Hand-over after the visit to the line builder

They build assembly lines for electrical goods and buy robots by yearly tender, each accepted against written figures. They want a compact four-axis SCARA robot arm that picks, places and presses in small parts, 1,200 a year. It is a middle-priced product: cost counts, but not ahead of accuracy. The controller and drives go in a separate cabinet.

**Work**
- 6 kg payload, 700 mm reach, 200 mm vertical stroke. The tool must get down to the level of the mounting face.
- Swing at least ±115° at the first joint, ±130° at the second and ±300° at the tool.
- Speeds at least 360°/s, 600°/s, 1 m/s vertically and 2,000°/s at the tool.
- Return to a taught point within ±0.025 mm.
- 160 N pressing along the tool axis, and 110 N sideways at the tool as parts snap in.
- 20,000 hours, indoors, IP20.

**Fit**
- Four M8 screws on a 150 mm square, and two 6 mm dowels 114 mm apart on the line through two of them. The pad is 220 x 190 mm.
- The guard's roof is 700 mm above the pad. Two people lift the robot in: 23 kg at most.
- Grippers clamp on a 20 mm round end, 25 mm long, with a 10 mm hose down its middle.
- Two 6 mm air lines, one 4 mm line and a 15-pole D-sub, at the foot and out on the arm.
- 230 V single phase, 800 W of drive power in all.

**Safety and service**
- ISO 10218-1 applies. A full-speed run past the end of either arm's swing, with 6 kg, must be stopped mechanically, and their fitters must be able to repair the damage on site with cheap spares.
- People will pull on any cabling in reach: allow 200 N.
- If power fails, the load must not sink. A fitter must be able to free the tool axis by hand.
- No search for home after switching on.

## Design

## What the figures ask of each joint

J1 and J2 swing the arms, J3 lifts the tool and J4 turns it. Stretched out with 6 kg, I estimate 6.0 kg m² about J1. The side load needs 110 N × 0.7 m = 77 N m at J1. Payload and shaft hang on J3 with 6.6 kg × 9.81 = 65 N. Weight tilts J1's bearing with about 97 N m (6.6 kg at 700 mm, 7.9 kg at 550, 4.3 kg at 210). The side load at the bottom of the stroke, 0.22 m below that bearing, adds 24 N m: 121 in all.

## Where arms, motors and wires go

| Choice | Taken | Rejected, and why |
|---|---|---|
| Arm lengths | 425 + 275 mm | 350 + 350: the side load on J2 rises from 30 to 38.5 N m. My price is a dead circle of 232 mm radius, against 181 |
| Reducers | strain wave | planetary: 1 arcmin of backlash is 0.20 mm at 700 mm |
| J2 motor | upright on the second arm | hung under the first arm: 182 − 92 mm leaves 90 mm over the table |
| Tool axis | one shaft with screw and spline grooves | a screw beside a spline: two 64 mm nut flanges put the axes 64 mm apart, so 160 N tilts the carriage with 10 N m |
| Wiring | one outside conduit | through the joints: the 20 mm bundle needs the reducers' middles, where the 14 mm motor shafts run |

J1's motor hangs inside the 165 mm column, so its leads cross no joint.

## Four drives against their loads

| Axis | Drive | Rated / peak | Motor speed |
|---|---|---|---|
| J1 | 400 W, 81:1 | 1.27 × 81 × 0.68 = 70 / 137 N m | 412°/s: 5,560 rpm |
| J2 | 200 W, 51:1 | 0.64 × 51 × 0.70 = 23 / 56 N m | 720°/s: 6,120 rpm |
| J3 | 100 W, belt 32:18, 20 mm lead | 160 / 480 N | 1,120 mm/s: 5,970 rpm |
| J4 | 100 W, two belts, 13.5:1 | 4 / 12 N m | 2,300°/s: 5,175 rpm |

The reducers limit the peaks of J1 and J2. J1 stops from full speed in 6.0 × 7.19 / 137 = 0.31 s. Each reducer's crossed roller bearing carries its arm; the supplier must confirm the 121 N m. The first arm is an inverted channel, 102 mm wide and 50 high, with 5.5 mm walls and a zigzag rib. That moment stresses its waist to less than 20 MPa, so stiffness governs.

## One shaft that lifts and turns

The shaft is 20 mm outside, 14 mm inside and 410 long. The upper nut drives its screw groove, the lower nut its splines. At the bottom of the stroke the tool is 253 mm below the spline nut: 110 N × 253 mm on about 385 mm³ gives 72 MPa.

When J4 turns, J3's motor must follow, or the shaft climbs. Both top speeds together would need 6,650 rpm of a 6,500 rpm motor; at the brief's speeds it is 5,930.

J4's last belt pulls 12 N m / 38.2 mm = 314 N of its 336 N, but 339 N if nothing is lost on the way. So J4's driver must be limited to 12 N m at the tool, or the belt widened. Its small pulley is one piece with the large pulley of the first stage, so no hub joint between them carries the reversing torque.

Both small motors have brakes. J3's holds 0.32 × 32/18 × 2π / 0.02 = 179 N against 65 N. J4's is needed too, since the load would otherwise screw the shaft down.

## Stopping 155 J in a 17 mm gap

A run-in at J1 carries ½ × 6.0 × 7.19² = 155 J. Only 17 mm lies between column and arm. A rubber pad 13 mm high and 20 wide, giving 15 mm, would see 10 kN on 260 mm², or 38 MPa, far too much for rubber.

So a cheap piece gives instead. At J1 an aluminium block under the arm has two noses, which crush against steel posts at an estimated 25 to 45 kN. At J2 the posts bend at a neck. Urethane sleeves cushion slow contact.

## Pieces and how 1,200 a year are made

| Pieces | Material | Process |
|---|---|---|
| Base, first arm, second arm | A356, T6 | gravity die casting, milling |
| J1 and J2 flanges | C45 | turning, milling |
| Stop posts | 42CrMo4, tempered | turning, grinding |
| Stop block | 6061-T6 | milling |
| Nut housing, countershaft holder, spacer | 6061-T6 | turning |
| Three pulleys | 6061-T6 | turning, teeth milled, anodised |
| Countershaft, stop collars | C45 | turning; countershaft ground |
| End and countershaft washers | 11SMnPb30 | turning |
| Motor plates, cable brackets | S235, 4 and 3 mm | laser, bending |
| User plate; rear panel | S355; DC01, 2 mm | laser, powder coat |
| Arm caps | 5052 | laser |
| Cover, lower cover | ABS | injection moulding |
| Sleeves; buffers | TPU; NBR | cut from tube |
| Encoder board | FR4 | etched, populated |

Permanent dies suit this volume. Pressure die casting needs dearer tools, and its trapped gas blisters in heat treatment. The castings need draft (1° to 2.3°) and 1 to 2 mm of stock on machined faces. The second arm's thick bosses stand on a thin floor and need risers, which I accept.

Bought: servos, reducers, shaft with nuts, belts, two motor pulleys, bearings, seals, connectors, conduit and fittings.

## Twelve lines in one conduit

Motor, encoder, brake, earth and user leads and three air tubes run in a 28.5 mm conduit from the column's roof to a swivel elbow above J2. A slit bush grips them at each end. The conduit unplugs at both ends and is changed as one unit.

A 200 N pull goes through the user plate into two brackets. Taking each leg as a cantilever, 100 N × 118 mm / 75 mm³ = 157 MPa of 235. The pull acts 51 mm above the plate; as bending, that makes 225 MPa, too close for so rough a sum. Legs and drilled feet must be worked out as a frame, or made thicker.

Plugs of different kinds can't be crossed. Labels alone won't stop a fitter from swapping two of one kind, which could set the wrong axis moving beside him. So the power and encoder plugs of J2, J3 and J4 are coded: each has a groove at its own height, and a rib in its motor's socket keeps the others out. The price is six more plug versions, and a J3 motor can't stand in for J4's. The brake plugs of J3 and J4 are alike, but both brakes open together anyway. The brake button's plug fits them too, and its 24 V could hold a brake open and let the load sink. So these plugs need six contacts: the button uses four, and the brakes the two that its plug leaves empty. Swapped, the brakes stay shut.

## Building and repairing it

Motor, flange and reducer of J1 and J2 are built on the bench and go in as units. The second arm is filled from below upward: spline nut, countershaft, J4 motor and belts, shaft with screw nut, J3 motor. It is then bolted to the first arm from below. The conduit's loose ends pass the user plate before anything is plugged in; the cover comes down over the conduit. The wired rear panel closes the base.

After a crash the fitter renews the block or a J2 post, and the sleeve, checks the reducer and resets zero with a 3 mm gauge. The block comes off from below; the J2 posts come out only with the second arm lifted off, but the J2 drive stays on the first arm, closed. The posts' shanks reach in to 64.2 − 10 = 54.2 mm from the joint's axis, so a full rim of 55 mm on the J2 flange would catch them by 0.8 mm. Two reliefs in it, down to 53.7 mm, let them pass with 0.5 mm to spare. They stand over the posts when the arms are in line, so the fitter sets J2 to zero before he lifts the second arm off.

## Verdict on each target

| Target | Verdict |
|---|---|
| 6 kg, 700 mm, 200 mm | met |
| Down to the mounting face | met: 32 mm below it |
| Swings | met: ±132°, ±150°, ±360° |
| Speeds | met, also with J3 and J4 together |
| ±0.025 mm | to be tested, once the reducers' repeatability is known: it is 7.4 arcsec at J1 alone |
| 160 N pressing | met: J3's rated 160 N counts on an estimated efficiency of 0.9, but its peak is 480 N |
| 110 N sideways | met for short pushes only: 77 and 30 N m are within the peak 137 and 56, but exceed the rated 70 and 23. The buyer must say how long they last. The spline nut's 28 N m is for its supplier to confirm |
| 20,000 h | to be tested; the busiest countershaft bearing (510 N) lasts 35,000 h at a third of J4's top speed, but 11,500 at full, so J4 must average under 1,320°/s. The reducers' life is still to be worked out |
| IP20 | met by size: the ring round the shaft is 11.5 mm, under the 12 mm test finger; to be probed |
| Bolts, dowels, pad | met: foot 196.5 x 170 mm |
| 700 mm height | about 620 at the conduit as drawn, which hangs free; to be tested at J1's ±132°, where its ends are closest |
| 23 kg | not shown yet: the pieces add up to 19.8 kg, which leaves 3.2 kg for harness and cables. Weigh the first, and correct the specification's 19 kg |
| Gripper end and hose | met: 30 mm free, 14 mm bore; four spline grooves, 0.7 mm deep, run through the end, which also has a 1 mm flat |
| Air and D-sub | met at both ends |
| 230 V, 800 W | met: 400 + 200 + 100 + 100 W |
| Run-in, ISO 10218-1 | not shown, and to be tested once changed. J1 should stand at 136.5° and would hit the conduit fitting at 136.9°; J2 at 153.5°, with contact at 154.1°. J1's post reaches 45 kN × 6.5 mm / 331 mm³ = 880 of 950 MPa. That is too tight for estimated forces: at a steady 25 kN J1 would hit. Both joints must stop some degrees earlier, as ±115° and ±130° allow, and J1's noses be softer to spare the post. The stop circuit is the controller's |
| Repair on site | not shown: the rotors' load on both reducers in a crash must be worked out, then tested. J2's reducer stays closed, but the second arm must come off |
| 200 N on cabling | not shown: the brackets must be worked out as said above, and the glands' suppliers must confirm their grip on the conduit and the controller's cables; then to be tested |
| Load held, freed by hand | held: met; freed by hand: met, but the fitter must support the tool, which can then sink. It also works while the mains is off: a 24 V battery of 1.2 Ah in the cabinet then feeds the brake button with 2 × 7 W / 24 V = 0.6 A; half an hour takes 0.3 Ah. It feeds the button alone, so that the brakes still drop when power fails |
| No homing | met: absolute encoders with two backup cells |
| Middle price | not costed: needs quotes before release |

The model below leaves out the cabinet, and with it the controller and that battery.

design.py (build123d, millimetres) builds the pieces and their assembly, and ends with product, the parts list, where each made piece names the folder of its shop programs. Its other words: bodies: what moves as one, the first standing still; joins: how the copies of a body hold; joints: a tree, each at 0 in the pose drawn; couples: gears, screws, belts and cables; cables: drawn only; order: each copy with the way it comes from, and how far; show: about six seconds of the product at work; stands: false if it is held, hung or bolted down; mounted: what a wall, door or bench holds; yearly: how many are made in a year; spec: the ratings, loads, sizes and flows of such a product; drives: what moves each axis; tools: tool points with their payload; unit: two parts of one bought reducer or screw. Part 1 of 4:

FILE: design.py
"""Four-axis SCARA robot: 700 mm reach, 200 mm stroke, 6 kg payload."""

import math
from collections import namedtuple
from functools import cache

from build123d import *


# ---- Axes and pose
ARM1_L, ARM2_L = 425, 275
J1_RANGE, J2_RANGE, J4_RANGE, STROKE = 132, 150, 360, 200
J1_POSE, J2_POSE, J3_POSE, J4_POSE = -110, 110, 13, -70  # J1 is zero along -x, J4 with the shaft's flat toward the nose; J3 counts down from the top
ARM1_Z, ARM2_Z = 182, 248  # undersides of the arms

# ---- Shop sizes
PITCH = {3: 0.5, 4: 0.7, 5: 0.8, 6: 1}
CLEAR = {3: 3.4, 4: 4.5, 5: 5.5, 6: 6.6, 8: 9}
PILOT_PLAY, CENTRING_PLAY = 0.04, 0.015  # comes off every spigot; off the two that centre a wave generator in its reducer
PRESS = 0.02  # how tight dowels, keys and plugs sit; bearings' inner rings half as tight, stop posts twice
LEAD_IN, EDGE_BREAK = 0.5, 0.3  # on seats; on the milled edges that a hand or a lead meets, where it is cut but not drawn
STOCK, CAST_ROOT = 1.5, 1.8  # on cast faces that are machined; their inside corners
M4_DEPTH, M5_DEPTH, M6_DEPTH = 10, 12, 16  # blind threads in the castings
DRILL_PAST = 2.5  # a blind hole's drill below its thread
DOWEL_D, DOWEL_L, DOWEL_SUNK = 4, 10, 5
DOWEL_TIGHT, DOWEL_EASY, DOWEL_DRILL, DOWEL_DEPTH = DOWEL_D - PRESS, DOWEL_D + PRESS, 3.8, DOWEL_SUNK + 1

# ---- Base
BASE_R, BASE_REAR, BASE_H, BASE_WALL, BASE_EDGE, BASE_DRAFT = 60.5, 135, 165, 9.5, 5, 1
BASE_FLOOR, BASE_ROOF = 8, 10
COLLAR_R, COLLAR_Z, COLLAR_CONE, COLLAR_EDGE = 66.5, 145, 8, 8
COLLAR_BLEND, COLLAR_FADE = 150, 1.5  # the radius with which the collar runs into each flank, and how far under the flank that arc ends
FOOT_W, FOOT_T, FOOT_FRONT, FOOT_CORNER, FOOT_ROOT, FOOT_EDGE = 170, 11, 61.5, 7, 3, 1.5
FOOT_PITCH, FOOT_X, FOOT_SPOT_D, FOOT_SPOT_Z = 150, -45, 21, 8.5
FOOT_DOWEL_D, FOOT_DOWEL_Y = 6, 57
FOOT_HOLES = [(FOOT_X + i * FOOT_PITCH, s * FOOT_PITCH / 2) for i in (0, 1) for s in (-1, 1)]
FOOT_DOWELS = [(FOOT_X, s * FOOT_DOWEL_Y) for s in (-1, 1)]
CONDUIT_D, CONDUIT_X, CONDUIT_THREAD, CONDUIT_HOLE = 28.5, 109, 32, 33  # conduit NW 23, fittings M32 x 1.5

# ---- End stops and zero marks of J1 and J2
# A post's urethane sleeve cushions a push by hand and the motor's peak torque (1.8 kN at J1). A crash at full speed with 6 kg flattens it, and then one cheap piece gives:
#   J2, 58 J: the post bends at its neck, by 2.6 mm at 23 kN, with 175 MPa in its seat. The arm stands at 153.5 degrees; the lower cover would meet the first arm at 154.1.
# Block or post and the sleeve are then renewed, the reducer is checked and the zero set again.
POST_D, POST_H, SLEEVE_D, SLEEVE_GRIP, STOP_GAP = 15, 13, 17, 0.4, 0.25  # a sleeve is met this many degrees past the range
SHANK_D, POST_SUNK, DRIFT_D, POST_BOSS = 20, 38, 16, (34, 42)  # a post's seat, the hole under it for driving the post out, and its boss: across and deep
NECK_D, NECK_Z, NECK_ROOT = 13, (-9, -1.5), 2  # of J2's posts
J1_POST_R, J2_POST_R = 78, 64.2
POST_WAY = SHANK_D + 1  # two reliefs of this diameter in the J2 flange's rim let J2's posts out past the drive when the arms are in line
BLOCK_L, BLOCK_W, BLOCK_H, BLOCK_SUNK, BLOCK_CORNER, BLOCK_PLAY, BLOCK_WALL = 20, 80, 15, 10, 4.5, 0.1, 6  # its foot sits in a pocket of the first arm
BLOCK_FOOT, BLOCK_STEM, BLOCK_PITCH, BLOCK_CBORE, BLOCK_CORE = 3, 22, 64, (11, 6.5), (24, 51)
CRUSH_R, CRUSH_W, CRUSH_H, CRUSH_ANGLE, CRUSH_ROOT = 77.5, 8, 10, 18, 2.2  # the block's two noses, on an arc about J1
LUG_L, LUG_W, LUG_ROOT, LUG_CORNER = 64, 22, 7, 1
NOTCH_W, NOTCH_H, NOTCH_L, MARK_H = 3, 4, 14, 2  # at zero, a 3 mm gauge slips into an arm's notch and a flange's groove at once

# ---- Servo motors and strain wave reducers
Servo = namedtuple("Servo", "frame length brake shaft_d shaft_l pilot_d pilot_h pcd ear holes corner")
SERVO_400 = Servo(60, 112, 0, 14, 30, 50, 3, 70, 8.5, 4, 76)
SERVO_200 = SERVO_400._replace(length=92)
SERVO_100 = Servo(40, 93, 25, 8, 25, 30, 2.5, 46, 6, 2, 54)  # with its holding brake built in
ENCODER_L, ENCODER_EDGE, SHOULDER_D, SHOULDER_L, SHAFT_FLAT, BRAKE_DISC = 18, 3, 17, 7.5, 0.5, (30, 3)
Reducer = namedtuple("Reducer", "ratio od height screw pcd out_d out_pcd cup_d hat_d ring_h spline_h")
REDUCER_25 = Reducer(80, 110, 40, 4, 102, 85, 77, 63, 88, 22, 14)
REDUCER_20 = Reducer(50, 90, 35.5, 3, 82, 70, 62, 50.5, 71, 20, 12.5)
RING_SCREWS, OUT_SCREWS, ORING_CORD, ORING_GROOVE, MOTOR_ORING = 12, 16, 1.5, (2.1, 1.2), 54
MOTOR_GAP, REDUCER_SUNK = 10.5, 2.5  # from the motor's face to the reducer's seat; the seat below the flange's face
WASHER_D, WASHER_T = 20, 4
KEY_5 = (5, 16)  # DIN 6885 A: width, length

# ---- Plugs. Each kind has a housing of its own, whose prongs enter no other kind's socket, whichever way it is turned.
Plug = namedtuple("Plug", "wide high prongs code", defaults=(0,))  # code: in the second arm, the number of the joint whose motor takes the plug
POWER_PLUG, ARM_PLUG = Plug(14, 11, 2), Plug(24, 11, 6)  # 200 V: for one motor, and for the three of the second arm together
BRAKE_PLUG, ENCODER_PLUG, USER_PLUG = Plug(12, 8, 1), Plug(16, 9, 3), Plug(22, 8, 5)  # 24 V, 5 V and the user's lines
SOCKET_H, PLUG_L = 7, 9  # how far a socket and its plug stand out
SOCKET_WALL, PRONG_GAP, PLUG_KEY, LEAD_PITCH = 1.5, 1, 2, 7.5  # the cut corner; the leads side by side in a shared plug
CODE_W, CODE_DEEP, CODE_PITCH = 1.2, 1, 1.7  # the groove that codes a plug, at one of three heights

# ---- Motor flanges
J1_FLANGE_T, J1_SPIGOT_D, J1_POCKET_D, J1_FLANGE_PCD, J1_CBORE = 12, 96, 80, 122, (9, 5.5)
J2_FLANGE_D, J2_FLANGE_T, J2_SPIGOT_D, J2_FLANGE_PCD = 110, 9, 88, 100
SPIGOT_H, FLANGE_SCREWS = 4, 6

# ---- First arm
ARM1_H, ARM1_R1, ARM1_WAIST, ARM1_R2, ARM1_NECK, ARM1_BLEND, ARM1_DRAFT, ARM1_EDGE = 50, 61, 51, 52.5, 9, 300, 2.3, 2
ARM1_WALL, ARM1_RIB, CORE_DRAFT = 5.5, 5, 2
ARM1_RIB_X = [(96, -1), (160, 1), (224, -1), (288, 1), (340, -1)]  # corners of the zigzag rib
ARM1_WELL_PLAY, ARM1_WEB, OUT_PILOT_H, GREASE_STEP = 1.8, 8, 3, 5
CAP_D, CAP_T, CAP_PLAY, CAP_PCD, CAP_SINK = 98, 3, 0.5, 28, 6.9
CAP_THREAD, CAP_WALL = 6, 10.5  # the cap's threads end in the wall that shuts the grease room

# ---- Second arm
ARM2_H, ARM2_REAR_R, ARM2_NOSE_R, ARM2_SIDE_R, ARM2_DRAFT, ARM2_EDGE, RIM_GAP = 56, 70, 59, 3000, 1.6, 2, 0.5
ARM2_WALL, ARM2_FLOOR, BOSS_D, J2_PAD_H, J2_PAD_D, NUT_PAD_H, NUT_PAD_D = 7.5, 6.5, 11, 8, 112, 7, 68
J2_SPOT_D, HOLDER_PLAY, BELT_ROOM_D, BELT_ROOM_Z = 10, 0.5, 82, 23  # the nut housing's bosses are milled back round the J4 belt
BELT_WAY = 2.5  # from that belt's cords to the bosses beside its two runs
ACCESSORY_HOLES = [(x, s * 46) for x in (160, 180, 200, 220) for s in (-1, 1)]

# ---- Cover
COVER_WALL, COVER_DRAFT, COVER_REAR_R, COVER_NOSE_R = 2.5, 3, 63.5, 52.5
COVER_ROOT, SHOULDER_FADE = COVER_WALL / 2, 15  # the radius in a corner between two walls; the x at which it ends on the shoulders
HUMP_X, HUMP_R = 235, 42  # the front end of the raised roof's outline
ROOF, SHOULDER = (17, 117.5, 430, 5), (5, 99, 730, 6)  # x and z of the crest, radius of the arc, radius of the edge
TURRET_D, TURRET_H, TURRET_STEP, TURRET_DRAFT, COLLAR_WAY = 49, 93, 15, 1.2, 43
SKIRT_Z, SKIRT_H, SKIRT_PLAY, SKIRT_WALL = 28, 6, 0.3, 2  # the turret runs on inside and centres the cover on the screw nut's ring
SCALLOP_R, SCALLOP_FLOOR = 8, 3
COVER_SCREWS = [(x, s * y) for x, y in ((-12, 56), (237, 49)) for s in (-1, 1)]
PAD_X, PAD_L, PAD_W, PAD_H, PAD_CORNER, PAD_DRAFT = 37, 138, 82, 118.5, 10, 10
USER_H, USER_PLAY = 120, 1  # the user plate's top; its gap in the cover's window

# ---- Lower cover
LOWER_R, LOWER_WALL, LOWER_DRAFT = 38, 2, 3
LOWER_ROOT, LOWER_EDGE = LOWER_WALL / 2, LOWER_WALL  # the radii inside and outside a corner between two walls
LOWER_STEPS = [(124, 9.5), (190, 19.5)]  # where each begins, and its depth
BOWL_R, BOWL_Z, SPOUT_R, SPOUT_Z = 31.5, 26, 29.5, 37.5
TONGUE_X, TONGUE_W, TONGUE_T = 96, 60, 1.6
EAR_Y, EAR_D, EAR_H, WELL_X, WELL_D = 42, 12, 11, 138, 12
J4_MARK = (1.5, 0.5)  # width and depth of the groove under the spout that the shaft's flat faces at zero
LOWER_SCREWS = [(ARM2_L, -EAR_Y), (ARM2_L, EAR_Y), (WELL_X, 0)]

# ---- Screw spline shaft, its nuts and collars
SHAFT_D, SHAFT_BORE, SHAFT_L, SHAFT_Z, LEAD, STARTS, BALL_D, GROOVE_DEPTH = 20, 14, 410, 155, 20, 2, 3.2, 0.9
BALL_TRACK, SPLINE_D, SPLINES = SHAFT_D + BALL_D - 2 * GROOVE_DEPTH, 2.8, (4, 65)  # the balls' pitch circle; the straight grooves' size, count and angle
TOOL_END, TOOL_FLAT = 30, (1, 10)
NUT_D, NUT_FLANGE_D, NUT_FLANGE_T, NUT_PCD, NUT_CORE_D, NUT_CORE_PCD, NUT_SCREWS = 48, 64, 6, 56, 39, 30, 6
SCREW_NUT, SPLINE_NUT = (45, 23, 10), (59, 31, 19)  # length, outer ring's length, core beyond the flange
COLLAR_D, COLLAR_T, SLIT_W, CLAMP_X, CLAMP_SEAT, CLAMP_CBORE = 40, 12, 1.5, 14.5, 4.5, 7.5  # the screw's head stays within the rim
BUFFER_D, BUFFER_BORE, BUFFER_GAP = 32, 21, 1
HOUSING_D, HOUSING_BODY_D, HOUSING_ROOM_D, HOUSING_T, HOUSING_H, HOUSING_SEAT, HOUSING_PCD = 97, 79, 66, 6, 23, 16, 90

# ---- Belt drives
Belt = namedtuple("Belt", "pitch width teeth large small z")
# GT belts work with 28 N a mm of width at 5 mm pitch and 20 N at 3 mm, from six teeth in mesh. At the motors' peak torque:
J3_BELT = Belt(5, 10, 95, 32, 18, 48.5)  # 67 N of 280, 8.6 teeth
J4_BELT = Belt(5, 12, 65, 48, 16, 34.5)  # 314 N of 336, 6.3 teeth
J4_MOTOR_BELT = Belt(3, 6, 132, 108, 24, 23.5)  # 84 N of 120, 8.5 teeth
# Each run is tensioned to half that pull. That puts 67 N on J3's motor shaft and 75 N on J4's, 11.5 and 10.5 mm from the flange; the motors allow 78 N at 20 mm.
LAND, BACK = 0.114, 0.234  # from a belt's cords to the pulley's rim and to its back, in pitches
GROOVE_DEEP, GROOVE_R, FLANK_R, FLANK_OFFSET, TIP_R = 0.4, 0.304, 0.52, 0.206, 0.1  # the GT groove, in pitches: bottom, arched flanks and rounded tips
J3_OFFSET, J4_OFFSET = -22, 29  # the motors beside the arm's middle
NUT_HUB, PULLEY_WEB, PULLEY_ROOM_D, PULLEY_BORE, PULLEY_EDGE, PULLEY_FLANGE, PULLEY_HUB = (44, 5), 5, 38, 22, 0.3, 1, (16, 6.5)
BELT_PLAY, FLANGE_OVER = 0.65, 1.5  # from a belt to each flange; a flange's rim over the pitch circle
COMPOUND_WEB, COMPOUND_DISH_D, COMPOUND_HUB_D, COMPOUND_PCD, COMPOUND_WINDOW = 2.5, 39, 13.6, 68, 25
CLAMP_BOSS = (13, 3.5)  # the thick middle of the countershaft's washer
PLATE_T, PLATE_W, PLATE_TAIL_W, PLATE_FRONT, PLATE_REAR, PLATE_TAB, PLATE_TAB_W = 4, 44, 37, 37, 42, 16, 14
PLATE_SLOTS, PLATE_TRAVEL, TENSION_Z = [(28, 0), (-29, -12), (-29, 12)], 4, -9
J4_PLATE_Z = 30
BEARING = (10, 26, 8)  # 6000, rated 4.75 kN; the belts put 510 N on the upper one: 800 million turns, 11,500 hours at J4's top speed and 35,000 at a third of it
HOLDER_D, HOLDER_FLANGE_D, HOLDER_FLAT, HOLDER_T, HOLDER_PITCH, HOLDER_TOP, HOLDER_LIP, HOLDER_LIP_D = 31, 64, 17, 6, 46, 23.5, 1.5, 23
HOLDER_SLACK, HOLDER_TAKE_UP, JACK_X, JACK_L = 2, 1, -23, 8  # the holder's travel toward the nose and away from it; the dowel on which its jack screw bears
SPACER_BORE, SPACER_PLAY = 22.5, 0.2
CIRCLIP_Z, CIRCLIP_T, CIRCLIP_GROOVE, IDLER_COLLAR_D, IDLER_THREAD = -4.2, 1.2, (27.2, 1.3), 13, 10

# ---- Panels, brackets and what they carry
SHEET_T, BRACKET_T, BEND_R, CLINCH_HOLE, STANDOFF_HOLE = 2, 3, 3, 5.4, 4.2
PANEL_W, PANEL_Z, PANEL_CORNER = 120, (3, 163), 3
PANEL_SCREWS = [(s * 55.7, z) for s in (-1, 1) for z in (9, 83, 157)] + [(-55.7, 23)]  # the last one is the earth screw
GLANDS, GLAND_THREAD = [(-24, 85), (18, 36)], 25  # M25 x 1.5
POWER_TRUNK_D, TRUNK_D, POWER_D, ENCODER_D, USER_D, BRAKE_LEAD_D, EARTH_D, CELL_LEAD_D = 14, 9, 5, 4.5, 5.5, 3.5, 2.5, 1.3  # the controller's two cables and the leads
PANEL_AIR_6, PANEL_AIR_4, PANEL_DSUB = [(-35, 139), (-35, 118)], (-16, 139), (26, 139)
AIR_6, AIR_4 = (6, 12, 14, 7), (4, 10, 12, 7)  # tube, thread, across flats, height of the head
BUNDLE_D = 20  # the bore of the slit bush that grips the leads in each conduit fitting; below, each lead's size, radius and angle in it
CONDUIT_WAYS = {"J2 power": (POWER_D, 7.3, 183), "J3 power": (POWER_D, 7.3, 224), "J4 power": (POWER_D, 7.3, 142),
                "J2 encoder": (ENCODER_D, 2.5, 210), "J3 encoder": (ENCODER_D, 5.6, 266), "J4 encoder": (ENCODER_D, 3.4, 108),
                "brake": (BRAKE_LEAD_D, 1.8, 357), "earth": (EARTH_D, 8.6, 284), "user": (USER_D, 7.1, 312), "air 1": (6, 6.8, 3), "air 2": (6, 6.8, 56), "air 3": (4, 7.8, 97)}
POWER_SOCKET_AT, POWER_SOCKET_EARS, POWER_SOCKET_FLANGE, POWER_SOCKET_H, STANDOFF_L = (-30, 88.5), (13, 17.5), (36, 46, 3), 13, 25  # behind the power gland
POWER_WAYS = {POWER_PLUG: (3, -7), ARM_PLUG: (0, 5.5), BRAKE_PLUG: (7.5, 17)}  # its sockets for J1, for J2 to J4 and for the brakes
DSUB_HOLE, DSUB_PITCH, JACK_POST = (29, 11.5), 33.3, (5, 4.3, 6)  # D-sub 15, mounted from behind; a post's flats, height and thread
BOARD_AT, BOARD_SIZE, BOARD_PITCH, BOARD_T, BOARD_GAP = (19, 94), (56, 60), (48, 52), 1.6, 6
J1_HEADER, ARM_HEADER, TRUNK_HEADER, CELL_HEADERS = (5, -20), (-5, -8), (0, 20), [(21, -18), (21, -8)]  # on the board; the encoders of J2 to J4 share one
CELLS_AT, CELL_D, CELL_L, CELL_PITCH, CRADLE_PITCH, EARTH_AT, TERMINAL_T = (-30, 37), 14.5, 50.5, 21, 36, (42, 18), 0.8
ELBOW_X, ELBOW_HEX, ELBOW_R, ELBOW_ANGLE, ELBOW_NUT, SWIVEL = 0, 14, 27, 45, 25, (28, 6)
TOP_AIR_6, TOP_AIR_4, BUTTON_AT, BUTTON_THREAD, TOP_DSUB = [(84, 8), (84, 27)], (66, 11), (40, 11), 16, (63, -10)  # a plug on the socket stays 4 mm outside the elbow's sweep
BRACKET_X, BRACKET_Y, BRACKET_LEG, BRACKET_TOP, BRACKET_FOOT_Y, BRACKET_TOP_Y = 29, 35, 50, 90, 56.5, 21.5
BRACKET_FLARE, BRACKET_TIES, BRACKET_EARTH = (85, 102), (8, 75), 95
BRACKET_FEET = [(BRACKET_X + x, s * 50) for x in (-14, 14) for s in (-1, 1)]
USER_SCREWS = [(BRACKET_X + x, s * 28) for x in (-39, 39) for s in (-1, 1)]

UP, DOWN = (Align.CENTER, Align.CENTER, Align.MIN), (Align.CENTER, Align.CENTER, Align.MAX)


def tan(angle):
    return math.tan(math.radians(angle))


def polar(r, angle, about=(0, 0)):
    return about[0] + r * math.cos(math.radians(angle)), about[1] + r * math.sin(math.radians(angle))


def circle(pcd, count, start=0, about=(0, 0)):
    """Places on a bolt circle."""
    return [polar(pcd / 2, start + 360 * k / count, about) for k in range(count)]


def moved(points, by):
    return [(x + by[0], y + by[1]) for x, y in points]


def pitch_radius(belt, teeth):
    return teeth * belt.pitch / (2 * math.pi)


def belt_span(belt):
    """The distance between the axes at which the belt is taut, and the slope of its runs in radians."""
    r1, r2, span = pitch_radius(belt, belt.large), pitch_radius(belt, belt.small), 100
    for _ in range(20):
        slope = math.asin((r1 - r2) / span)
        span = (belt.teeth * belt.pitch - math.pi * (r1 + r2) - 2 * slope * (r1 - r2)) / (2 * math.cos(slope))
    return span, slope


def belt_heading(belt, offset):
    """The way from the large pulley to the small one, which stands toward J2 and by offset to the side."""
    return 180 - math.degrees(math.asin(offset / belt_span(belt)[0]))


def post_angle(swing, radius, width=0):
    """How far from straight behind a joint the posts stand that stop a radial face, or a lug of that width, after that swing."""
    return 180 - swing - STOP_GAP - math.degrees(math.asin((width + SLEEVE_D) / 2 / radius))


# ---- Places that follow from the sizes
NOSE = (ARM2_L, 0)
J1_POSTS = [polar(J1_POST_R, s * post_angle(J1_RANGE + CRUSH_ANGLE, J1_POST_R)) for s in (-1, 1)]
J2_POSTS = [polar(J2_POST_R, 180 - s * post_angle(J2_RANGE, J2_POST_R, LUG_W), (ARM1_L, 0)) for s in (-1, 1)]
J3_HEADING, J4_HEADING = belt_heading(J3_BELT, J3_OFFSET), belt_heading(J4_MOTOR_BELT, J4_OFFSET)
IDLER_AT = polar(belt_span(J4_BELT)[0], 180, NOSE)
J3_MOTOR_AT = polar(belt_span(J3_BELT)[0], J3_HEADING, NOSE)
J4_MOTOR_AT = polar(belt_span(J4_MOTOR_BELT)[0], J4_HEADING, IDLER_AT)
J3_PLATE = Location((*J3_MOTOR_AT, ARM2_H), J3_HEADING - 180)
J4_PLATE = Location((*J4_MOTOR_AT, J4_PLATE_Z), J4_HEADING - 180)
J3_POSTS, J4_POSTS = [[tuple((plate * Pos(x, y)).position)[:2] for x, y in PLATE_SLOTS] for plate in (J3_PLATE, J4_PLATE)]
HOUSING_ANGLES = (-115, -45, 45, 115)
HOUSING_SCREWS = [polar(HOUSING_PCD / 2, a) for a in HOUSING_ANGLES]
HOUSING_DOWELS = circle(HOUSING_PCD, 2, 90)
HOLDER_SCREWS = [(0, s * HOLDER_PITCH / 2) for s in (-1, 1)]
HOLDER_TRAVEL, HOLDER_MIDDLE = HOLDER_SLACK + HOLDER_TAKE_UP, (HOLDER_SLACK - HOLDER_TAKE_UP) / 2
HOLDER_SLOTS = moved(HOLDER_SCREWS + [(JACK_X, 0)], (-HOLDER_MIDDLE, 0))
JACK_DOWEL = (IDLER_AT[0] + JACK_X, 0)
BLOCK_SCREWS = [(0, s * BLOCK_PITCH / 2) for s in (-1, 1)]
J1_FLANGE_SCREWS, J1_DOWEL = circle(J1_FLANGE_PCD, FLANGE_SCREWS, 30), (J1_FLANGE_PCD / 2, 0)
J2_FLANGE_SCREWS, J2_DOWEL = circle(J2_FLANGE_PCD, FLANGE_SCREWS, 30), (-J2_FLANGE_PCD / 2, 0)
CAP_SCREWS = circle(CAP_PCD, 3)
SPLINE_TOP = NUT_PAD_H + NUT_FLANGE_T + SPLINE_NUT[2]  # the nuts' pulley faces above the second arm's underside
SCREW_BOTTOM = ARM2_H + HOUSING_SEAT - NUT_FLANGE_T - SCREW_NUT[2]
J1_SEAT = BASE_H + J1_FLANGE_T - REDUCER_SUNK
J2_SEAT = ARM2_Z - J2_FLANGE_T + REDUCER_SUNK
J1_FACE = J1_SEAT + REDUCER_25.height - ARM1_Z  # the circular splines' faces above the first arm's underside
J2_FACE = J2_SEAT - REDUCER_20.height - ARM1_Z


def at(points, z=0, about=(0, 0)):
    return [Pos(about[0] + x, about[1] + y, z) for x, y in points]


def under(points, z=0, about=(0, 0)):
    """The same places, turned to face down."""
    return [place * Rot(180, 0, 0) for place in at(points, z, about)]


@cache
def turned(*profile):
    """A body of revolution about z through points (radius, z)."""
    with BuildPart() as body:
        with BuildSketch(Plane.XZ):
            Polygon(*profile, align=None)
        revolve(axis=Axis.Z)
    return body.part


def tapped(d, depth):
    """A blind thread below z = 0, with its tap drill's end."""
    core, end = (d - PITCH[d]) / 2, -depth - DRILL_PAST
    return turned((0, 0), (d / 2, 0), (d / 2, -depth), (core, -depth), (core, end), (0, end - core / tan(70)))


def seat(d, depth):
    """A bore below z = 0 with a lead-in."""
    return turned((0, 0), (d / 2 + LEAD_IN, 0), (d / 2, -LEAD_IN), (d / 2, -depth), (0, -depth))


def reamed(d, depth, drill):
    """A blind reamed hole below z = 0, with its drill's end."""
    core, end = drill / 2, -depth - 1
    return turned((0, 0), (d / 2, 0), (d / 2, -depth), (core, -depth), (core, end), (0, end - core / tan(70)))


def dowel_hole(d):
    return reamed(d, DOWEL_DEPTH, DOWEL_DRILL)


def cut(tool, places):
    """Takes the tool out of the part being built, at each place."""
    add([place * tool for place in places], mode=Mode.SUBTRACT)


def bore(d, depth):
    """A plain hole below z = 0."""
    return turned((0, 0), (d / 2, 0), (d / 2, -depth), (0, -depth))


# ======== Base

def base_collar(top):
    """The band under the J1 flange: round in front, it fades into each flank."""
    reach, inner, low = COLLAR_R + COLLAR_BLEND, BASE_R - 5, COLLAR_Z - COLLAR_CONE
    fade = math.degrees(math.acos((BASE_R - COLLAR_FADE + COLLAR_BLEND) / reach))
    with BuildSketch(Plane.XZ) as section:
        Polygon((inner, low), (BASE_R - 0.5, low), (COLLAR_R, COLLAR_Z), (COLLAR_R, top), (inner, top), align=None)
        fillet(section.vertices().group_by(Axis.X)[-1].sort_by(Axis.Y)[0], COLLAR_EDGE)
    with BuildPart() as collar:
        revolve(Rot(0, 0, 90 - fade) * section.sketch, Axis.Z, 180 + 2 * fade)
        for s in (-1, 1):
            revolve(Rot(0, 0, s * (90 - fade)) * section.sketch, Axis((*polar(reach, s * (90 - fade)), 0), (0, 0, s)), fade)
        with Locations((0, 0, low)):
            Cylinder(BASE_R - 2, top - low, align=UP)
    return collar.part


@cache
def base_outside():
    """The base as it leaves the die, which parts at y = 0, before it is cored."""
    rise, rear, half = tan(BASE_DRAFT), BASE_REAR + STOCK, FOOT_W / 2
    top = BASE_H + STOCK
    with BuildPart() as base:
        with BuildSketch(Plane.YZ.offset(-2 * BASE_R)) as foot:
            Polygon((0, -STOCK - half * rise), (half, -STOCK), (half, FOOT_T - half * rise), (0, FOOT_T), (-half, FOOT_T - half * rise), (-half, -STOCK), align=None)
            fillet(foot.vertices().group_by(Axis.Y)[-2], FOOT_EDGE)
        extrude(amount=3 * BASE_REAR)
        with BuildSketch(Plane.YZ) as box:  # rear box
            Polygon((-BASE_R, 0), (BASE_R, 0), (BASE_R, top), (0, top + BASE_R * rise), (-BASE_R, top), align=None)
            fillet(box.vertices().group_by(Axis.Y)[1], BASE_EDGE)
        extrude(amount=1.2 * BASE_REAR)
        Cylinder(BASE_R, COLLAR_Z, align=UP)
        fillet([e for e in base.edges() if FOOT_T - 1.5 < e.center().Z < FOOT_T + 0.1 and max(abs(v.Y) for v in e.vertices()) < BASE_R + 0.1
                and -BASE_R - 1 < e.center().X < BASE_REAR and e.bounding_box().size.Y + abs(e.center().Y) > 1], FOOT_ROOT)
        add(base_collar(top + 3))
        with BuildSketch(Plane.YZ.offset(-2 * BASE_R)):  # draft on the collar's top
            Polygon((half, top + (BASE_R - half) * rise), (half, top + 9), (-half, top + 9), (-half, top + (BASE_R - half) * rise), (0, top + BASE_R * rise), align=None)
        extrude(amount=3 * BASE_REAR, mode=Mode.SUBTRACT)
        with BuildSketch(Plane.XY.offset(-10)) as plan:  # trim the foot to its plan
            Rectangle(5 * BASE_REAR, 2 * FOOT_W)
            Polygon((-FOOT_FRONT, 0), (half * rise - FOOT_FRONT, -half), (rear, -half), (rear + half * rise, 0), (rear, half), (half * rise - FOOT_FRONT, half), align=None, mode=Mode.SUBTRACT)
            fillet([v for v in plan.vertices() if 1 < abs(v.Y) < FOOT_W - 1], FOOT_CORNER)
        extrude(amount=10 + FOOT_T + 2 * FOOT_ROOT, mode=Mode.SUBTRACT)
        with BuildSketch():  # draft on the rear face
            Polygon((rear, -half), (2 * rear, -half), (2 * rear, half), (rear, half), (rear + half * rise, 0), align=None)
        extrude(amount=top + 9, mode=Mode.SUBTRACT)
    return base.part


@cache
def base_core(reach=5):
    """The room for the J1 motor and the wiring, open to the rear and under the flange."""
    half = BASE_R - BASE_WALL
    with BuildPart() as room:
        with BuildSketch(Plane.XY.offset(BASE_FLOOR)):
            Circle(half)
            Rectangle(BASE_REAR + reach, 2 * half, align=(Align.MIN, Align.CENTER))
        extrude(amount=BASE_H - BASE_ROOF - BASE_FLOOR)
        fillet([e for e in room.edges().filter_by(Plane.XY) if e.center().X < BASE_REAR], 3)
        with BuildSketch(Plane.XY.offset(BASE_H)) as bosses:  # bosses for the stop posts, tied to the walls; each also takes a screw of the flange
            with Locations(*J1_POSTS):
                Circle(POST_BOSS[0] / 2)
            with Locations(*[(x, math.copysign(half, y)) for x, y in J1_POSTS]):
                Rectangle(SHANK_D, POST_BOSS[0])
            with Locations(J1_FLANGE_SCREWS[0], J1_FLANGE_SCREWS[-1]):
                Circle(BOSS_D / 2)
            fillet([v for v in bosses.vertices() if abs(v.Y) < half and v.X < J1_POSTS[0][0] + SHANK_D / 2 + 1], 3)
        extrude(amount=-POST_BOSS[1], mode=Mode.SUBTRACT)
        fillet(room.edges(Select.NEW), CAST_ROOT)
        with Locations((0, 0, BASE_H / 2)):
            Cylinder(J1_SPIGOT_D / 2 - STOCK, BASE_H / 2 + reach, align=UP)
            with Locations(*J1_POSTS):
                Cylinder(DRIFT_D / 2, BASE_H / 2 + reach, align=UP)
    return room.part


def on_panel(points, x=BASE_REAR):
    """Places (y, z) on the rear face, their z pointing out of it."""
    return [Location(Plane.YZ) * Pos(y, z, x) for y, z in points]


def make_base():
    with BuildPart() as base:
        add(base_outside())
        add(base_core(), mode=Mode.SUBTRACT)
        split(bisect_by=Plane.XY, keep=Keep.TOP)
        split(bisect_by=Plane.XY.offset(BASE_H), keep=Keep.BOTTOM)
        split(bisect_by=Plane.YZ.offset(BASE_REAR), keep=Keep.BOTTOM)
        cut(bore(FOOT_SPOT_D, 6), under(FOOT_HOLES, FOOT_SPOT_Z))
        cut(bore(CLEAR[8], FOOT_T), under(FOOT_HOLES))
        cut(bore(FOOT_DOWEL_D, FOOT_T + 1), under(FOOT_DOWELS))
        cut(seat(J1_SPIGOT_D, BASE_ROOF + 1), [Pos(0, 0, BASE_H)])
        cut(bore(CONDUIT_HOLE, BASE_ROOF), [Pos(CONDUIT_X, 0, BASE_H)])
        cut(tapped(5, M5_DEPTH), at(J1_FLANGE_SCREWS, BASE_H))
        cut(seat(SHANK_D, POST_SUNK), at(J1_POSTS, BASE_H))
        cut(dowel_hole(DOWEL_TIGHT), at([J1_DOWEL], BASE_H))
        cut(tapped(4, M4_DEPTH), on_panel(PANEL_SCREWS))
    return base.part


# ======== First arm

def arm1_outline(inset=0):
    """The plan at the underside: a boss round J1 that necks down to the waist, which widens a little toward J2."""
    r1, r2, half = ARM1_R1 - inset, ARM1_R2 - inset, ARM1_WAIST - inset
    x, y = polar(r1, 90 - ARM1_NECK)
    waist = x + (y - half) / tan(ARM1_NECK)
    flare = math.asin(r2 / math.hypot(ARM1_L - waist, half)) - math.atan2(half, ARM1_L - waist)
    x2, y2 = polar(r2, 90 + math.degrees(flare), (ARM1_L, 0))
    with BuildSketch() as plan:
        with BuildLine():
            ThreePointArc((x, y), (-r1, 0), (x, -y))
            ThreePointArc((x2, y2), (ARM1_L + r2, 0), (x2, -y2))
            for s in (-1, 1):
                FilletPolyline((x, s * y), (waist, s * half), (x2, s * y2), radius=ARM1_BLEND + inset)
        make_face()
    return plan.sketch


def arm1_pockets():
    """The pockets between the walls and the zigzag rib, and one that cores out the cross wall over the stop block."""
    first = J1_POST_R + BLOCK_L / 2 + BLOCK_WALL
    with BuildSketch() as pockets:
        with Locations(((first + ARM1_L) / 2, 0)):
            Rectangle(ARM1_L - first, 2 * (ARM1_WAIST - ARM1_WALL))
        with Locations((ARM1_L, 0)):
            Circle(ARM1_R2 + 1, mode=Mode.SUBTRACT)
        for (x0, s0), (x1, s1) in zip(ARM1_RIB_X, ARM1_RIB_X[1:]):
            SlotCenterPoint(((x0 + x1) / 2, 0), (x1, s1 * ARM1_R2), ARM1_RIB - 1, mode=Mode.SUBTRACT)
        with Locations((J1_POST_R + BLOCK_L / 2 - STOCK, 0)):
            Rectangle(*BLOCK_CORE, align=(Align.MAX, Align.CENTER))
        offset(amount=-4, kind=Kind.INTERSECTION)  # round the corners
        offset(amount=4)
    return pockets.sketch


def grooves():
    """For each end of the first arm: where, the reducer, the level of its face, and which way that face looks."""
    return ((0, 0), REDUCER_25, J1_FACE, 1), ((ARM1_L, 0), REDUCER_20, J2_FACE, -1)


@cache
def arm1_casting():
    """The first arm as it leaves the die, which parts at its underside."""
    lean = tan(CORE_DRAFT)
    with BuildPart() as arm:
        with BuildSketch(Plane.XY.offset(-STOCK)):
            add(arm1_outline(-STOCK * tan(ARM1_DRAFT)))
        extrude(amount=ARM1_H + STOCK, taper=ARM1_DRAFT)
        fillet(arm.edges().group_by(Axis.Z)[-1], ARM1_EDGE)
        with BuildSketch(Plane.XY.offset(-STOCK)):
            add(arm1_pockets())
        extrude(amount=ARM1_H + STOCK - ARM1_WALL, taper=CORE_DRAFT, mode=Mode.SUBTRACT)
        fillet(arm.edges().filter_by_position(Axis.Z, ARM1_H - ARM1_WALL - 0.1, ARM1_H - ARM1_WALL + 0.1), CAST_ROOT)
        (x, y), (across, deep) = J2_POSTS[1], POST_BOSS
        with BuildSketch(Plane.XY.offset(ARM1_H - 2)):  # boss for the stop posts, tied to the J2 well
            with Locations((x + across / 4, 0)):
                RectangleRounded(1.5 * across, 2 * y + across, across / 2 - 2)
        extrude(amount=2 - deep, taper=CORE_DRAFT)
        fillet(arm.edges(Select.NEW), CAST_ROOT - 0.2)
        for (x, y), gear, face, way in grooves():  # the reducer's well, the grease room and the groove for its screws
            mouth, back = (-STOCK, ARM1_H) if way > 0 else (ARM1_H, -STOCK)
            floor, well, grease = face - way * OUT_PILOT_H, gear.od / 2 + ARM1_WELL_PLAY, gear.cup_d / 2 - GREASE_STEP
            narrow, deep = well - abs(floor - mouth) * lean * 0.75, ARM1_H * (way > 0) - way * (CAP_T + CAP_WALL)
            cut(turned((0, mouth), (well, mouth), (narrow, floor - way * 2), (narrow - 2, floor), (grease, floor), (grease - 1.5, deep), (0, deep)), [Pos(x, y)])
            r, half, web = gear.out_pcd / 2, gear.screw + 1, face + way * (ARM1_WEB + 1)
            flare = abs(back - web) * lean
            cut(turned((r - half, web), (r + half, web), (r + half + flare, back), (r - half - flare, back)), [Pos(x, y)])
            fillet([e for e in arm.edges().filter_by(GeomType.CIRCLE) if min(math.dist(e.arc_center, (x, y, z)) for z in (web, deep)) < 0.01], CAST_ROOT)
    return arm.part


def block_pocket():
    """Takes the stop block's foot, so that its screws carry no shear."""
    with BuildSketch() as pocket:
        with Locations((J1_POST_R, 0)):
            RectangleRounded(BLOCK_L + BLOCK_PLAY, BLOCK_W + BLOCK_PLAY, BLOCK_CORNER)
    return pocket.sketch


def make_first_arm():
    with BuildPart() as arm:
        add(arm1_casting())
        split(bisect_by=Plane.XY, keep=Keep.TOP)
        for about, gear, face, way in grooves():
            inside, outside = (under, at) if way > 0 else (at, under)
            back, screws = ARM1_H * (way > 0), circle(gear.out_pcd, OUT_SCREWS)
            cut(seat(gear.out_d, OUT_PILOT_H), inside([about], face - way * OUT_PILOT_H))
            cut(bore(CLEAR[gear.screw], ARM1_WEB + 1), inside(screws, face, about))
            cut(bore(2 * gear.screw, 4), inside(screws, face + way * ARM1_WEB, about))
            cut(bore(CAP_D + CAP_PLAY, CAP_T), outside([about], back))
            cut(tapped(3, CAP_THREAD), outside(CAP_SCREWS, back - way * CAP_T, about))
        cut(seat(SHANK_D, POST_SUNK) + bore(DRIFT_D, POST_BOSS[1]), at(J2_POSTS, ARM1_H))
        extrude(block_pocket(), amount=BLOCK_SUNK, mode=Mode.SUBTRACT)
        cut(tapped(6, M6_DEPTH), under(BLOCK_SCREWS, BLOCK_SUNK, (J1_POST_R, 0)))
        with Locations((-ARM1_R1, 0), (ARM1_L + ARM1_R2, 0, ARM1_H - NOTCH_H)):  # zero marks
            Box(NOTCH_L, NOTCH_W, NOTCH_H, align=UP, mode=Mode.SUBTRACT)
    return arm.part


def make_arm_cap():
    with BuildPart() as cap:
        Cylinder(CAP_D / 2, CAP_T, align=UP)
        with Locations(*at(CAP_SCREWS, CAP_T)):
            CounterSinkHole(CLEAR[3] / 2, CAP_SINK / 2, counter_sink_angle=90)
    return cap.part


# ======== Second arm

def two_circles(rear, nose, length, side=None):
    """A plan round two circles on x, joined by arcs of radius side, or by straight lines."""
    if side:
        x = (length ** 2 + (side - rear) ** 2 - (side - nose) ** 2) / (2 * length)
        y = math.sqrt((side - rear) ** 2 - x * x)
        angles = math.degrees(math.atan2(y, -x)), math.degrees(math.atan2(y, length - x))
    else:
        angles = (math.degrees(math.acos((rear - nose) / length)),) * 2
    (x0, y0), (x1, y1) = polar(rear, angles[0]), polar(nose, angles[1], (length, 0))
    with BuildSketch() as plan:
        with BuildLine():
            ThreePointArc((x0, y0), (-rear, 0), (x0, -y0))
            ThreePointArc((x1, y1), (length + nose, 0), (x1, -y1))
            for s in (-1, 1):
                RadiusArc((x0, s * y0), (x1, s * y1), s * side) if side else Line((x0, s * y0), (x1, s * y1))
        make_face()
    return plan.sketch


def arm2_outline(inset):
    return two_circles(ARM2_REAR_R - inset, ARM2_NOSE_R - inset, ARM2_L, ARM2_SIDE_R - inset)


def belt_way():
    """The plan that is kept free for the J4 belt, round the spline nut's pulley and the countershaft's."""
    small, large = [pitch_radius(J4_BELT, teeth) + BELT_WAY for teeth in (J4_BELT.small, J4_BELT.large)]
    return Pos(*IDLER_AT) * two_circles(small, large, belt_span(J4_BELT)[0])


def wall_bosses():
    """Each boss that is tied to the tub's wall: its middle, and a point beyond the wall."""
    r = HOUSING_PCD / 2 - 1
    nose = [(polar(r, a, NOSE), polar(ARM2_REAR_R, a, NOSE)) for a in HOUSING_ANGLES if abs(a) < 90]
    sides = [polar(r, a, NOSE) for a in (*HOUSING_ANGLES, 90, -90) if abs(a) >= 90] + BRACKET_FEET + COVER_SCREWS
    return nose + [((x, y), (x, math.copysign(ARM2_REAR_R, y))) for x, y in sides]


def post(ends, top):
    """A boss on the tub's floor, round or between two places."""
    with BuildPart() as boss:
        with BuildSketch(Plane.XY.offset(top)):
            if len(ends) == 1:
                with Locations(*ends):
                    Circle(BOSS_D / 2)
            else:
                SlotCenterPoint((Vector(ends[0]) + Vector(ends[1])) / 2, ends[1], BOSS_D)
        extrude(amount=ARM2_FLOOR / 2 - top, taper=-1)
    return boss.part


@cache
def arm2_casting():
    """The second arm as it leaves the die, which parts at its underside."""
    rim = ARM2_H - RIM_GAP
    with BuildPart() as tub:
        with BuildSketch(Plane.XY.offset(rim)):
            add(arm2_outline(ARM2_WALL))
        extrude(amount=ARM2_FLOOR - rim, taper=ARM2_DRAFT)
        add([post(ends, ARM2_H) for ends in wall_bosses()], mode=Mode.SUBTRACT)
        fillet([e for e in tub.edges(Select.NEW) if e.bounding_box().size.Z > 10], CAST_ROOT + 0.8)
        fillet(tub.edges().group_by(Axis.Z)[0], CAST_ROOT)
    with BuildPart() as arm:
        with BuildSketch(Plane.XY.offset(-STOCK)):
            add(arm2_outline(-STOCK * tan(ARM2_DRAFT)))
        extrude(amount=rim + STOCK, taper=ARM2_DRAFT)
        fillet(arm.edges().group_by(Axis.Z)[-1], ARM2_EDGE)
        add(tub.part, mode=Mode.SUBTRACT)
        for posts, z in ((J3_POSTS, ARM2_H), (J4_POSTS, J4_PLATE_Z)):  # for the motor plates
            for ends in (posts[:1], posts[1:]):
                add(post(ends, z + 1))
                fillet(arm.edges(Select.LAST).filter_by_position(Axis.Z, ARM2_FLOOR - 0.1, ARM2_FLOOR + 0.1), CAST_ROOT)
        with Locations(*at([a for a, _ in wall_bosses()], rim)):  # pads that are faced
            Cone(BOSS_D / 2 - 0.2, BOSS_D / 2 - 0.3, RIM_GAP + 1, align=UP)
        for about, d, h, hole in (((0, 0), J2_PAD_D, J2_PAD_H, J2_SPIGOT_D), (NOSE, NUT_PAD_D, NUT_PAD_H, NUT_D)):
            with Locations(about):
                Cone(d / 2 + 1, d / 2, h + 1, align=UP)
                with Locations((0, 0, -STOCK)):
                    Cone(hole / 2 - STOCK - 0.5, hole / 2 - STOCK, h + 1 + STOCK, align=UP, mode=Mode.SUBTRACT)
    return arm.part


def make_second_arm():
    with BuildPart() as arm:
        add(arm2_casting())
        split(bisect_by=Plane.XY, keep=Keep.TOP)
        split(bisect_by=Plane.XY.offset(ARM2_H), keep=Keep.BOTTOM)
        cut(bore(BOSS_D + 2, 2), under(J4_POSTS[:1], J4_PLATE_Z))
        with BuildSketch(Plane.XY.offset(J4_PLATE_Z)):
            SlotCenterPoint((Vector(J4_POSTS[1]) + Vector(J4_POSTS[2])) / 2, J4_POSTS[2], BOSS_D + 2)
        extrude(amount=2, mode=Mode.SUBTRACT)
        cut(bore(J2_SPOT_D, 2), under(J2_FLANGE_SCREWS, J2_PAD_H))
        cut(bore(NUT_PAD_D + 2, 2), under([NOSE], NUT_PAD_H))
        cut(bore(BELT_ROOM_D, ARM2_H), under([NOSE], BELT_ROOM_Z))
        with BuildSketch(Plane.XY.offset(BELT_ROOM_Z)):
            add(belt_way())
        extrude(amount=ARM2_H, mode=Mode.SUBTRACT)
        cut(seat(J2_SPIGOT_D, J2_PAD_H + 1), under([(0, 0)]))
        cut(seat(NUT_D, NUT_PAD_H), at([NOSE], NUT_PAD_H))
        with BuildSketch():  # the countershaft's holder slides here to tighten its belt
            with Locations((IDLER_AT[0] + HOLDER_MIDDLE, 0)):
                SlotCenterToCenter(HOLDER_TRAVEL, HOLDER_D + HOLDER_PLAY)
        extrude(amount=ARM2_FLOOR, mode=Mode.SUBTRACT)
        cut(bore(CLEAR[5], J2_PAD_H), under(J2_FLANGE_SCREWS))
        cut(bore(DOWEL_EASY, J2_PAD_H + 1), under([J2_DOWEL]))
        cut(bore(DOWEL_TIGHT, ARM2_FLOOR), under([JACK_DOWEL]))
        cut(bore(4, NUT_PAD_H), under(circle(NUT_PCD, NUT_SCREWS, 30, NOSE) + ACCESSORY_HOLES + LOWER_SCREWS[2:]) + under(HOLDER_SCREWS, 0, IDLER_AT))
        cut(tapped(4, M4_DEPTH), under(LOWER_SCREWS[:2]) + at(J4_POSTS, J4_PLATE_Z) + at(HOUSING_SCREWS, ARM2_H, NOSE) + at(J3_POSTS + BRACKET_FEET + COVER_SCREWS, ARM2_H))
        cut(dowel_hole(DOWEL_TIGHT), at(HOUSING_DOWELS, ARM2_H, NOSE))
    return arm.part


# ======== Covers

def arched(plan, roof, inset, drop):
    """A drafted body on the plan, under a roof that is an arc seen from the side."""
    x, crest, radius, edge = roof
    with BuildPart() as body:
        with BuildSketch(Plane.XY.offset(-drop)):
            add(plan)
        extrude(amount=crest + 10, taper=COVER_DRAFT)
        with Locations(Pos(x, 0, crest - radius) * Rot(90, 0, 0)):
            Cylinder(radius - inset, 4 * COVER_REAR_R, mode=Mode.INTERSECT)
        fillet(body.faces().sort_by(Axis.Z)[-1].edges(), edge - inset)
    return body.part

@cache
def cover_body(inset):
    """The cover's outside, or with its wall as inset the room in it."""
    drop = 1 if inset else 0
    side = inset - drop * tan(COVER_DRAFT)
    turret_r, lean = TURRET_D / 2 - inset, tan(TURRET_DRAFT)
    with BuildPart() as body:
        add(arched(two_circles(COVER_REAR_R - side, HUMP_R - side, HUMP_X), ROOF, inset, drop))
        add(arched(two_circles(COVER_REAR_R - 0.3 - side, COVER_NOSE_R - side, ARM2_L, ARM2_SIDE_R - side), SHOULDER, inset, drop))
        if not inset:  # the crease along each shoulder, ahead of where that fades out
            crease = body.edges(Select.NEW).filter_by(GeomType.ELLIPSE).sort_by(SortBy.LENGTH)[-2:]
            fade = body.part.split(Plane.YZ.offset(SHOULDER_FADE), keep=Keep.BOTTOM)
            split(bisect_by=Plane.YZ.offset(SHOULDER_FADE), keep=Keep.TOP)
            fillet([body.edges().sort_by_distance(edge @ 0.5)[0] for edge in crease], COVER_ROOT)
            add(fade)
        with BuildSketch(Plane.XY.offset(PAD_H - 18)):  # pad round the user plate; its window lets the cover lift over that plate and along the conduit
            with Locations((PAD_X, 0)):
                grow = 18 * tan(PAD_DRAFT) - inset
                RectangleRounded(PAD_L + 2 * grow, PAD_W + 2 * grow, PAD_CORNER + grow)
        extrude(amount=18, taper=PAD_DRAFT)
        fillet(body.edges(Select.NEW), COVER_ROOT + inset)
        neck, step = (turret_r + TURRET_STEP * lean, TURRET_H - TURRET_STEP), 0 if inset else 0.4
        lip = [(COLLAR_WAY / 2, TURRET_H - inset), (turret_r, TURRET_H - 2 * inset)] if inset else [(turret_r - 0.4, TURRET_H), (turret_r, TURRET_H - 0.5)]
        band = [neck] if inset else [neck, (neck[0] + step, neck[1] - step)]
        foot = [(turret_r + step + (TURRET_H - 10) * lean, 10)]
        if inset:  # the skirt, with its seat and lead-in
            fit, top = (NUT_D + SKIRT_PLAY) / 2, SKIRT_Z + SKIRT_H
            cut(turned((0, SKIRT_Z), (fit + SKIRT_WALL, SKIRT_Z), (fit + SKIRT_WALL + TURRET_H * tan(1), SKIRT_Z + TURRET_H), (0, SKIRT_Z + TURRET_H)), at([NOSE]))
            fillet(body.edges(Select.NEW).sort_by(SortBy.LENGTH)[-1], COVER_ROOT)
            foot = [(turret_r + (TURRET_H - top - 1.5) * lean, top + 1.5), (fit - 0.05, top), (fit + 0.05, SKIRT_Z + 1), (fit + 1.05, SKIRT_Z - 1)]
        with Locations(NOSE):
            add(turned((0, foot[-1][1]), (0, TURRET_H - inset), *lip, *band, *foot))
        if not inset:
            fillet(body.edges(Select.NEW), COVER_ROOT)
        for x, y in COVER_SCREWS:  # scallops for the screws
            floor, top = (-2 if inset else SCALLOP_FLOOR), PAD_H + 2
            with BuildSketch(Plane.XY.offset(top)):
                SlotCenterPoint((x, y + math.copysign(15, y)), (x, y), 2 * (SCALLOP_R + inset + (top - SCALLOP_FLOOR) * tan(1)))
            extrude(amount=floor - top, taper=1, mode=Mode.SUBTRACT)
            if inset:  # where it meets wall and roof
                fillet([e for e in body.edges(Select.NEW) if e.center().Z > SCALLOP_FLOOR], COVER_ROOT)
            else:  # round its floor
                fillet([e for e in body.edges(Select.LAST).filter_by(GeomType.CIRCLE) if math.dist(e.arc_center, (x, y, floor)) < 0.01], COVER_ROOT)
    return body.part


def pad_outline(inset):
    return Pos(PAD_X, 0) * RectangleRounded(PAD_L - 2 * inset, PAD_W - 2 * inset, PAD_CORNER - inset, mode=Mode.PRIVATE)


@cache
def cover_openings():
    """The screws' holes and the way for the upper collar."""
    with BuildPart() as openings:
        with Locations(*COVER_SCREWS):  # wide, so that the skirt alone sets the turret's place
            Cylinder(CLEAR[5] / 2, SCALLOP_FLOOR, align=UP)
        with Locations((*NOSE, TURRET_H)):
            Cylinder(COLLAR_WAY / 2, COVER_WALL, align=DOWN)
    return openings.part


def make_cover():
    with BuildPart() as cover:
        add(cover_body(0))
        add(cover_body(COVER_WALL), mode=Mode.SUBTRACT)
        add(cover_openings(), mode=Mode.SUBTRACT)
    return cover.part


@cache
def lower_cover_body(inset):
    """The lower cover's outside, or with its wall as inset the room in it. It hangs below z = 0."""
    (x1, z1), (x2, z2) = LOWER_STEPS
    r, lean = LOWER_R - inset, tan(LOWER_DRAFT)
    convex, concave = (LOWER_ROOT, LOWER_EDGE) if inset else (LOWER_EDGE, LOWER_ROOT)
    with BuildPart() as body:
        with BuildSketch() as plan:
            with Locations(NOSE):
                Circle(r)
                Rectangle(ARM2_L - x1 - inset, 2 * r, align=(Align.MAX, Align.CENTER))
            fillet(plan.vertices().group_by(Axis.X)[0], 8 - inset)
        extrude(amount=inset - z2, taper=LOWER_DRAFT)
        with BuildSketch(Plane.XZ) as step:
            Polygon((0, inset - z1), (x2 - 2 + inset, inset - z1), (x2 + 1 + inset, -z2 - 1 + inset), (x2 + 1 + inset, -z2 - 5), (0, -z2 - 5), align=None)
            fillet(step.vertices().group_by(Axis.Y)[-1].sort_by(Axis.X)[-1], concave)
        extrude(amount=2 * LOWER_R, both=True, mode=Mode.SUBTRACT)
        fillet(body.faces().sort_by(Axis.Z)[0].edges() + body.edges().filter_by(Axis.Y).sort_by(Axis.X)[:2].sort_by(Axis.Z)[:1], convex)
        with Locations(NOSE):  # bowl and spout round the spline nut
            add(turned((0, -z1), (r - 1.5, -z1), (r - 1.5, 0.6 * inset - z2 + 1.3), (BOWL_R - inset, 0.4 * inset - BOWL_Z), (SPOUT_R + 0.5 - inset, 0.4 * inset - BOWL_Z - 1),
                       (SPOUT_R - inset, 1 + inset - SPOUT_Z), (SPOUT_R - 1 - inset, inset - SPOUT_Z), (0, inset - SPOUT_Z)))
        if not inset:
            fillet(body.edges(Select.NEW) + body.edges().filter_by_position(Axis.Z, -BOWL_Z - 1.1, -BOWL_Z - 0.9), concave)
        with Locations((WELL_X, 0, 0 if inset else -LOWER_WALL)):  # well for the rear screw
            Cone(WELL_D / 2 + inset + 0.5, WELL_D / 2 + inset, z1, align=DOWN, mode=Mode.SUBTRACT)
        fillet(body.edges(Select.NEW).sort_by(Axis.Z)[0], convex)
        if not inset:
            fillet(body.edges().filter_by_position(Axis.Z, -LOWER_WALL - 0.1, -LOWER_WALL + 0.1), concave)
            with Locations(*LOWER_SCREWS[:2]):
                Cone(EAR_D / 2 - EAR_H * lean, EAR_D / 2, EAR_H, align=DOWN)
            fillet([e for e in body.edges(Select.NEW) if e.bounding_box().size.Z > 1], LOWER_ROOT / 2)
            with BuildSketch():
                with Locations(((TONGUE_X + x1 + 8) / 2, 0)):
                    RectangleRounded(x1 + 8 - TONGUE_X, TONGUE_W, 4)
            extrude(amount=-TONGUE_T)
            fillet(body.edges(Select.NEW).group_by(Axis.Z)[0], concave)
            with Locations((ARM2_L + SPOUT_R, 0, -SPOUT_Z)):
                Box(2 * SPOUT_R - COLLAR_WAY - 2, *J4_MARK, align=UP, mode=Mode.SUBTRACT)
    return body.part


@cache
def lower_cover_openings():
    with BuildPart() as openings:
        with Locations(*LOWER_SCREWS[:2]):
            Cone(CLEAR[4] / 2, CLEAR[4] / 2 + 0.15, EAR_H, align=DOWN)
        with Locations(LOWER_SCREWS[2]):
            Cylinder(CLEAR[4] / 2, LOWER_WALL, align=DOWN)
        with Locations((*NOSE, -SPOUT_Z)):
            Cylinder(COLLAR_WAY / 2, LOWER_WALL, align=UP)
    return openings.part


def make_lower_cover():
    with BuildPart() as cover:
        add(lower_cover_body(0))
        add(lower_cover_body(LOWER_WALL), mode=Mode.SUBTRACT)
        add(lower_cover_openings(), mode=Mode.SUBTRACT)
    return cover.part


# ======== Screw spline shaft

def make_shaft():
    """Hollow, with a two-start ball groove and four straight spline grooves; the tool end is 20 h7."""
    start = TOOL_END + COLLAR_T / 2
    path = Helix(LEAD, LEAD / STARTS, BALL_TRACK / 2, mode=Mode.PRIVATE)
    with BuildPart() as groove:
        with BuildSketch(Plane(path @ 0, z_dir=path % 0)):
            Circle(BALL_D / 2)
        sweep(path=path, is_frenet=True)
    with BuildPart() as shaft:
        r, hollow = SHAFT_D / 2, SHAFT_BORE / 2
        add(turned((hollow, 0), (r - LEAD_IN, 0), (r, LEAD_IN), (r, SHAFT_L), (hollow, SHAFT_L)))
        steps = int((SHAFT_L - COLLAR_T / 2 - start) * STARTS / LEAD)
        for first in range(STARTS):
            cut(groove.part, [Pos(0, 0, start + k * LEAD / STARTS) * Rot(0, 0, 20 + (k + first) * 360 / STARTS) for k in range(steps)])
        with Locations(*circle(BALL_TRACK, *SPLINES)):
            Cylinder(SPLINE_D / 2, SHAFT_L, align=UP, mode=Mode.SUBTRACT)
        with Locations(Rot(0, 0, J4_POSE) * Pos(r, 0, TOOL_END / 2)):  # flat for the zero position
            Box(2 * TOOL_FLAT[0], SHAFT_D, TOOL_FLAT[1], mode=Mode.SUBTRACT)
    return shaft.part


def collar_profile():
    r, out = SHAFT_D / 2, COLLAR_D / 2
    return [(r + LEAD_IN, 0), (out - LEAD_IN, 0), (out, LEAD_IN), (out, COLLAR_T - LEAD_IN), (out - LEAD_IN, COLLAR_T), (r + LEAD_IN, COLLAR_T), (r, COLLAR_T - LEAD_IN), (r, LEAD_IN)]


CLAMP = Pos(CLAMP_X, CLAMP_SEAT, COLLAR_T / 2) * Rot(-90, 0, 0)  # the clamp screw in a collar


def make_stop_collar():
    with BuildPart() as collar:
        add(turned(*collar_profile()))
        with Locations((COLLAR_D / 2, 0)):
            Box(COLLAR_D - SHAFT_D + 2, SLIT_W, COLLAR_T, align=UP, mode=Mode.SUBTRACT)
        with BuildSketch(Plane(CLAMP)):  # seat for the screw's head, open to the rim
            SlotCenterPoint((CLAMP_CBORE / 2, 0), (0, 0), CLAMP_CBORE)
        extrude(amount=COLLAR_D / 2, mode=Mode.SUBTRACT)
        cut(bore(CLEAR[4], CLAMP_SEAT), [CLAMP])
        cut(bore(4, COLLAR_D), [CLAMP])
    return collar.part


def make_buffer(length):
    """Rubber tube that cushions a stop collar."""
    with BuildPart() as buffer:
        Cylinder(BUFFER_D / 2, length, align=UP)
        Hole(BUFFER_BORE / 2)
    return buffer.part


def make_nut_ring(nut):
    """A rotary nut's outer ring; z = 0 is its flange's seat, and the flange lies above it."""
    inner, low, r = NUT_CORE_D / 2 + 0.05, NUT_FLANGE_T - nut[1], (NUT_D - PILOT_PLAY) / 2
    with BuildPart() as ring:
        add(turned((inner, low), (r - LEAD_IN, low), (r, low + LEAD_IN), (r, 0), (NUT_FLANGE_D / 2, 0), (NUT_FLANGE_D / 2, NUT_FLANGE_T), (inner, NUT_FLANGE_T),
                   (inner, 0), (inner + 2, -2), (inner + 2, low + 7), (inner, low + 5)))
        cut(bore(CLEAR[4], NUT_FLANGE_T), under(circle(NUT_PCD, NUT_SCREWS, 30)))
    return ring.part


def make_nut_core(nut):
    """The part of a rotary nut that runs on the shaft and carries the pulley."""
    top, low, r, hole = NUT_FLANGE_T + nut[2], NUT_FLANGE_T - nut[1], (NUT_CORE_D - PILOT_PLAY) / 2, SHAFT_D / 2 + 0.03
    with BuildPart() as core:
        add(turned((hole, top - nut[0]), (r, top - nut[0]), (r, low + 5), (r + 2, low + 7), (r + 2, -2), (r, 0), (r, top - LEAD_IN), (r - LEAD_IN, top), (hole + LEAD_IN, top), (hole, top - LEAD_IN)))
        if nut == SPLINE_NUT:  # its rows of balls
            with Locations(*at(circle(BALL_TRACK, *SPLINES), top - nut[0] / 2)):
                Cylinder(SPLINE_D / 2 - 0.03, nut[0] - 12)
        cut(bore(4, 10), at(circle(NUT_CORE_PCD, NUT_SCREWS), top))
    return core.part
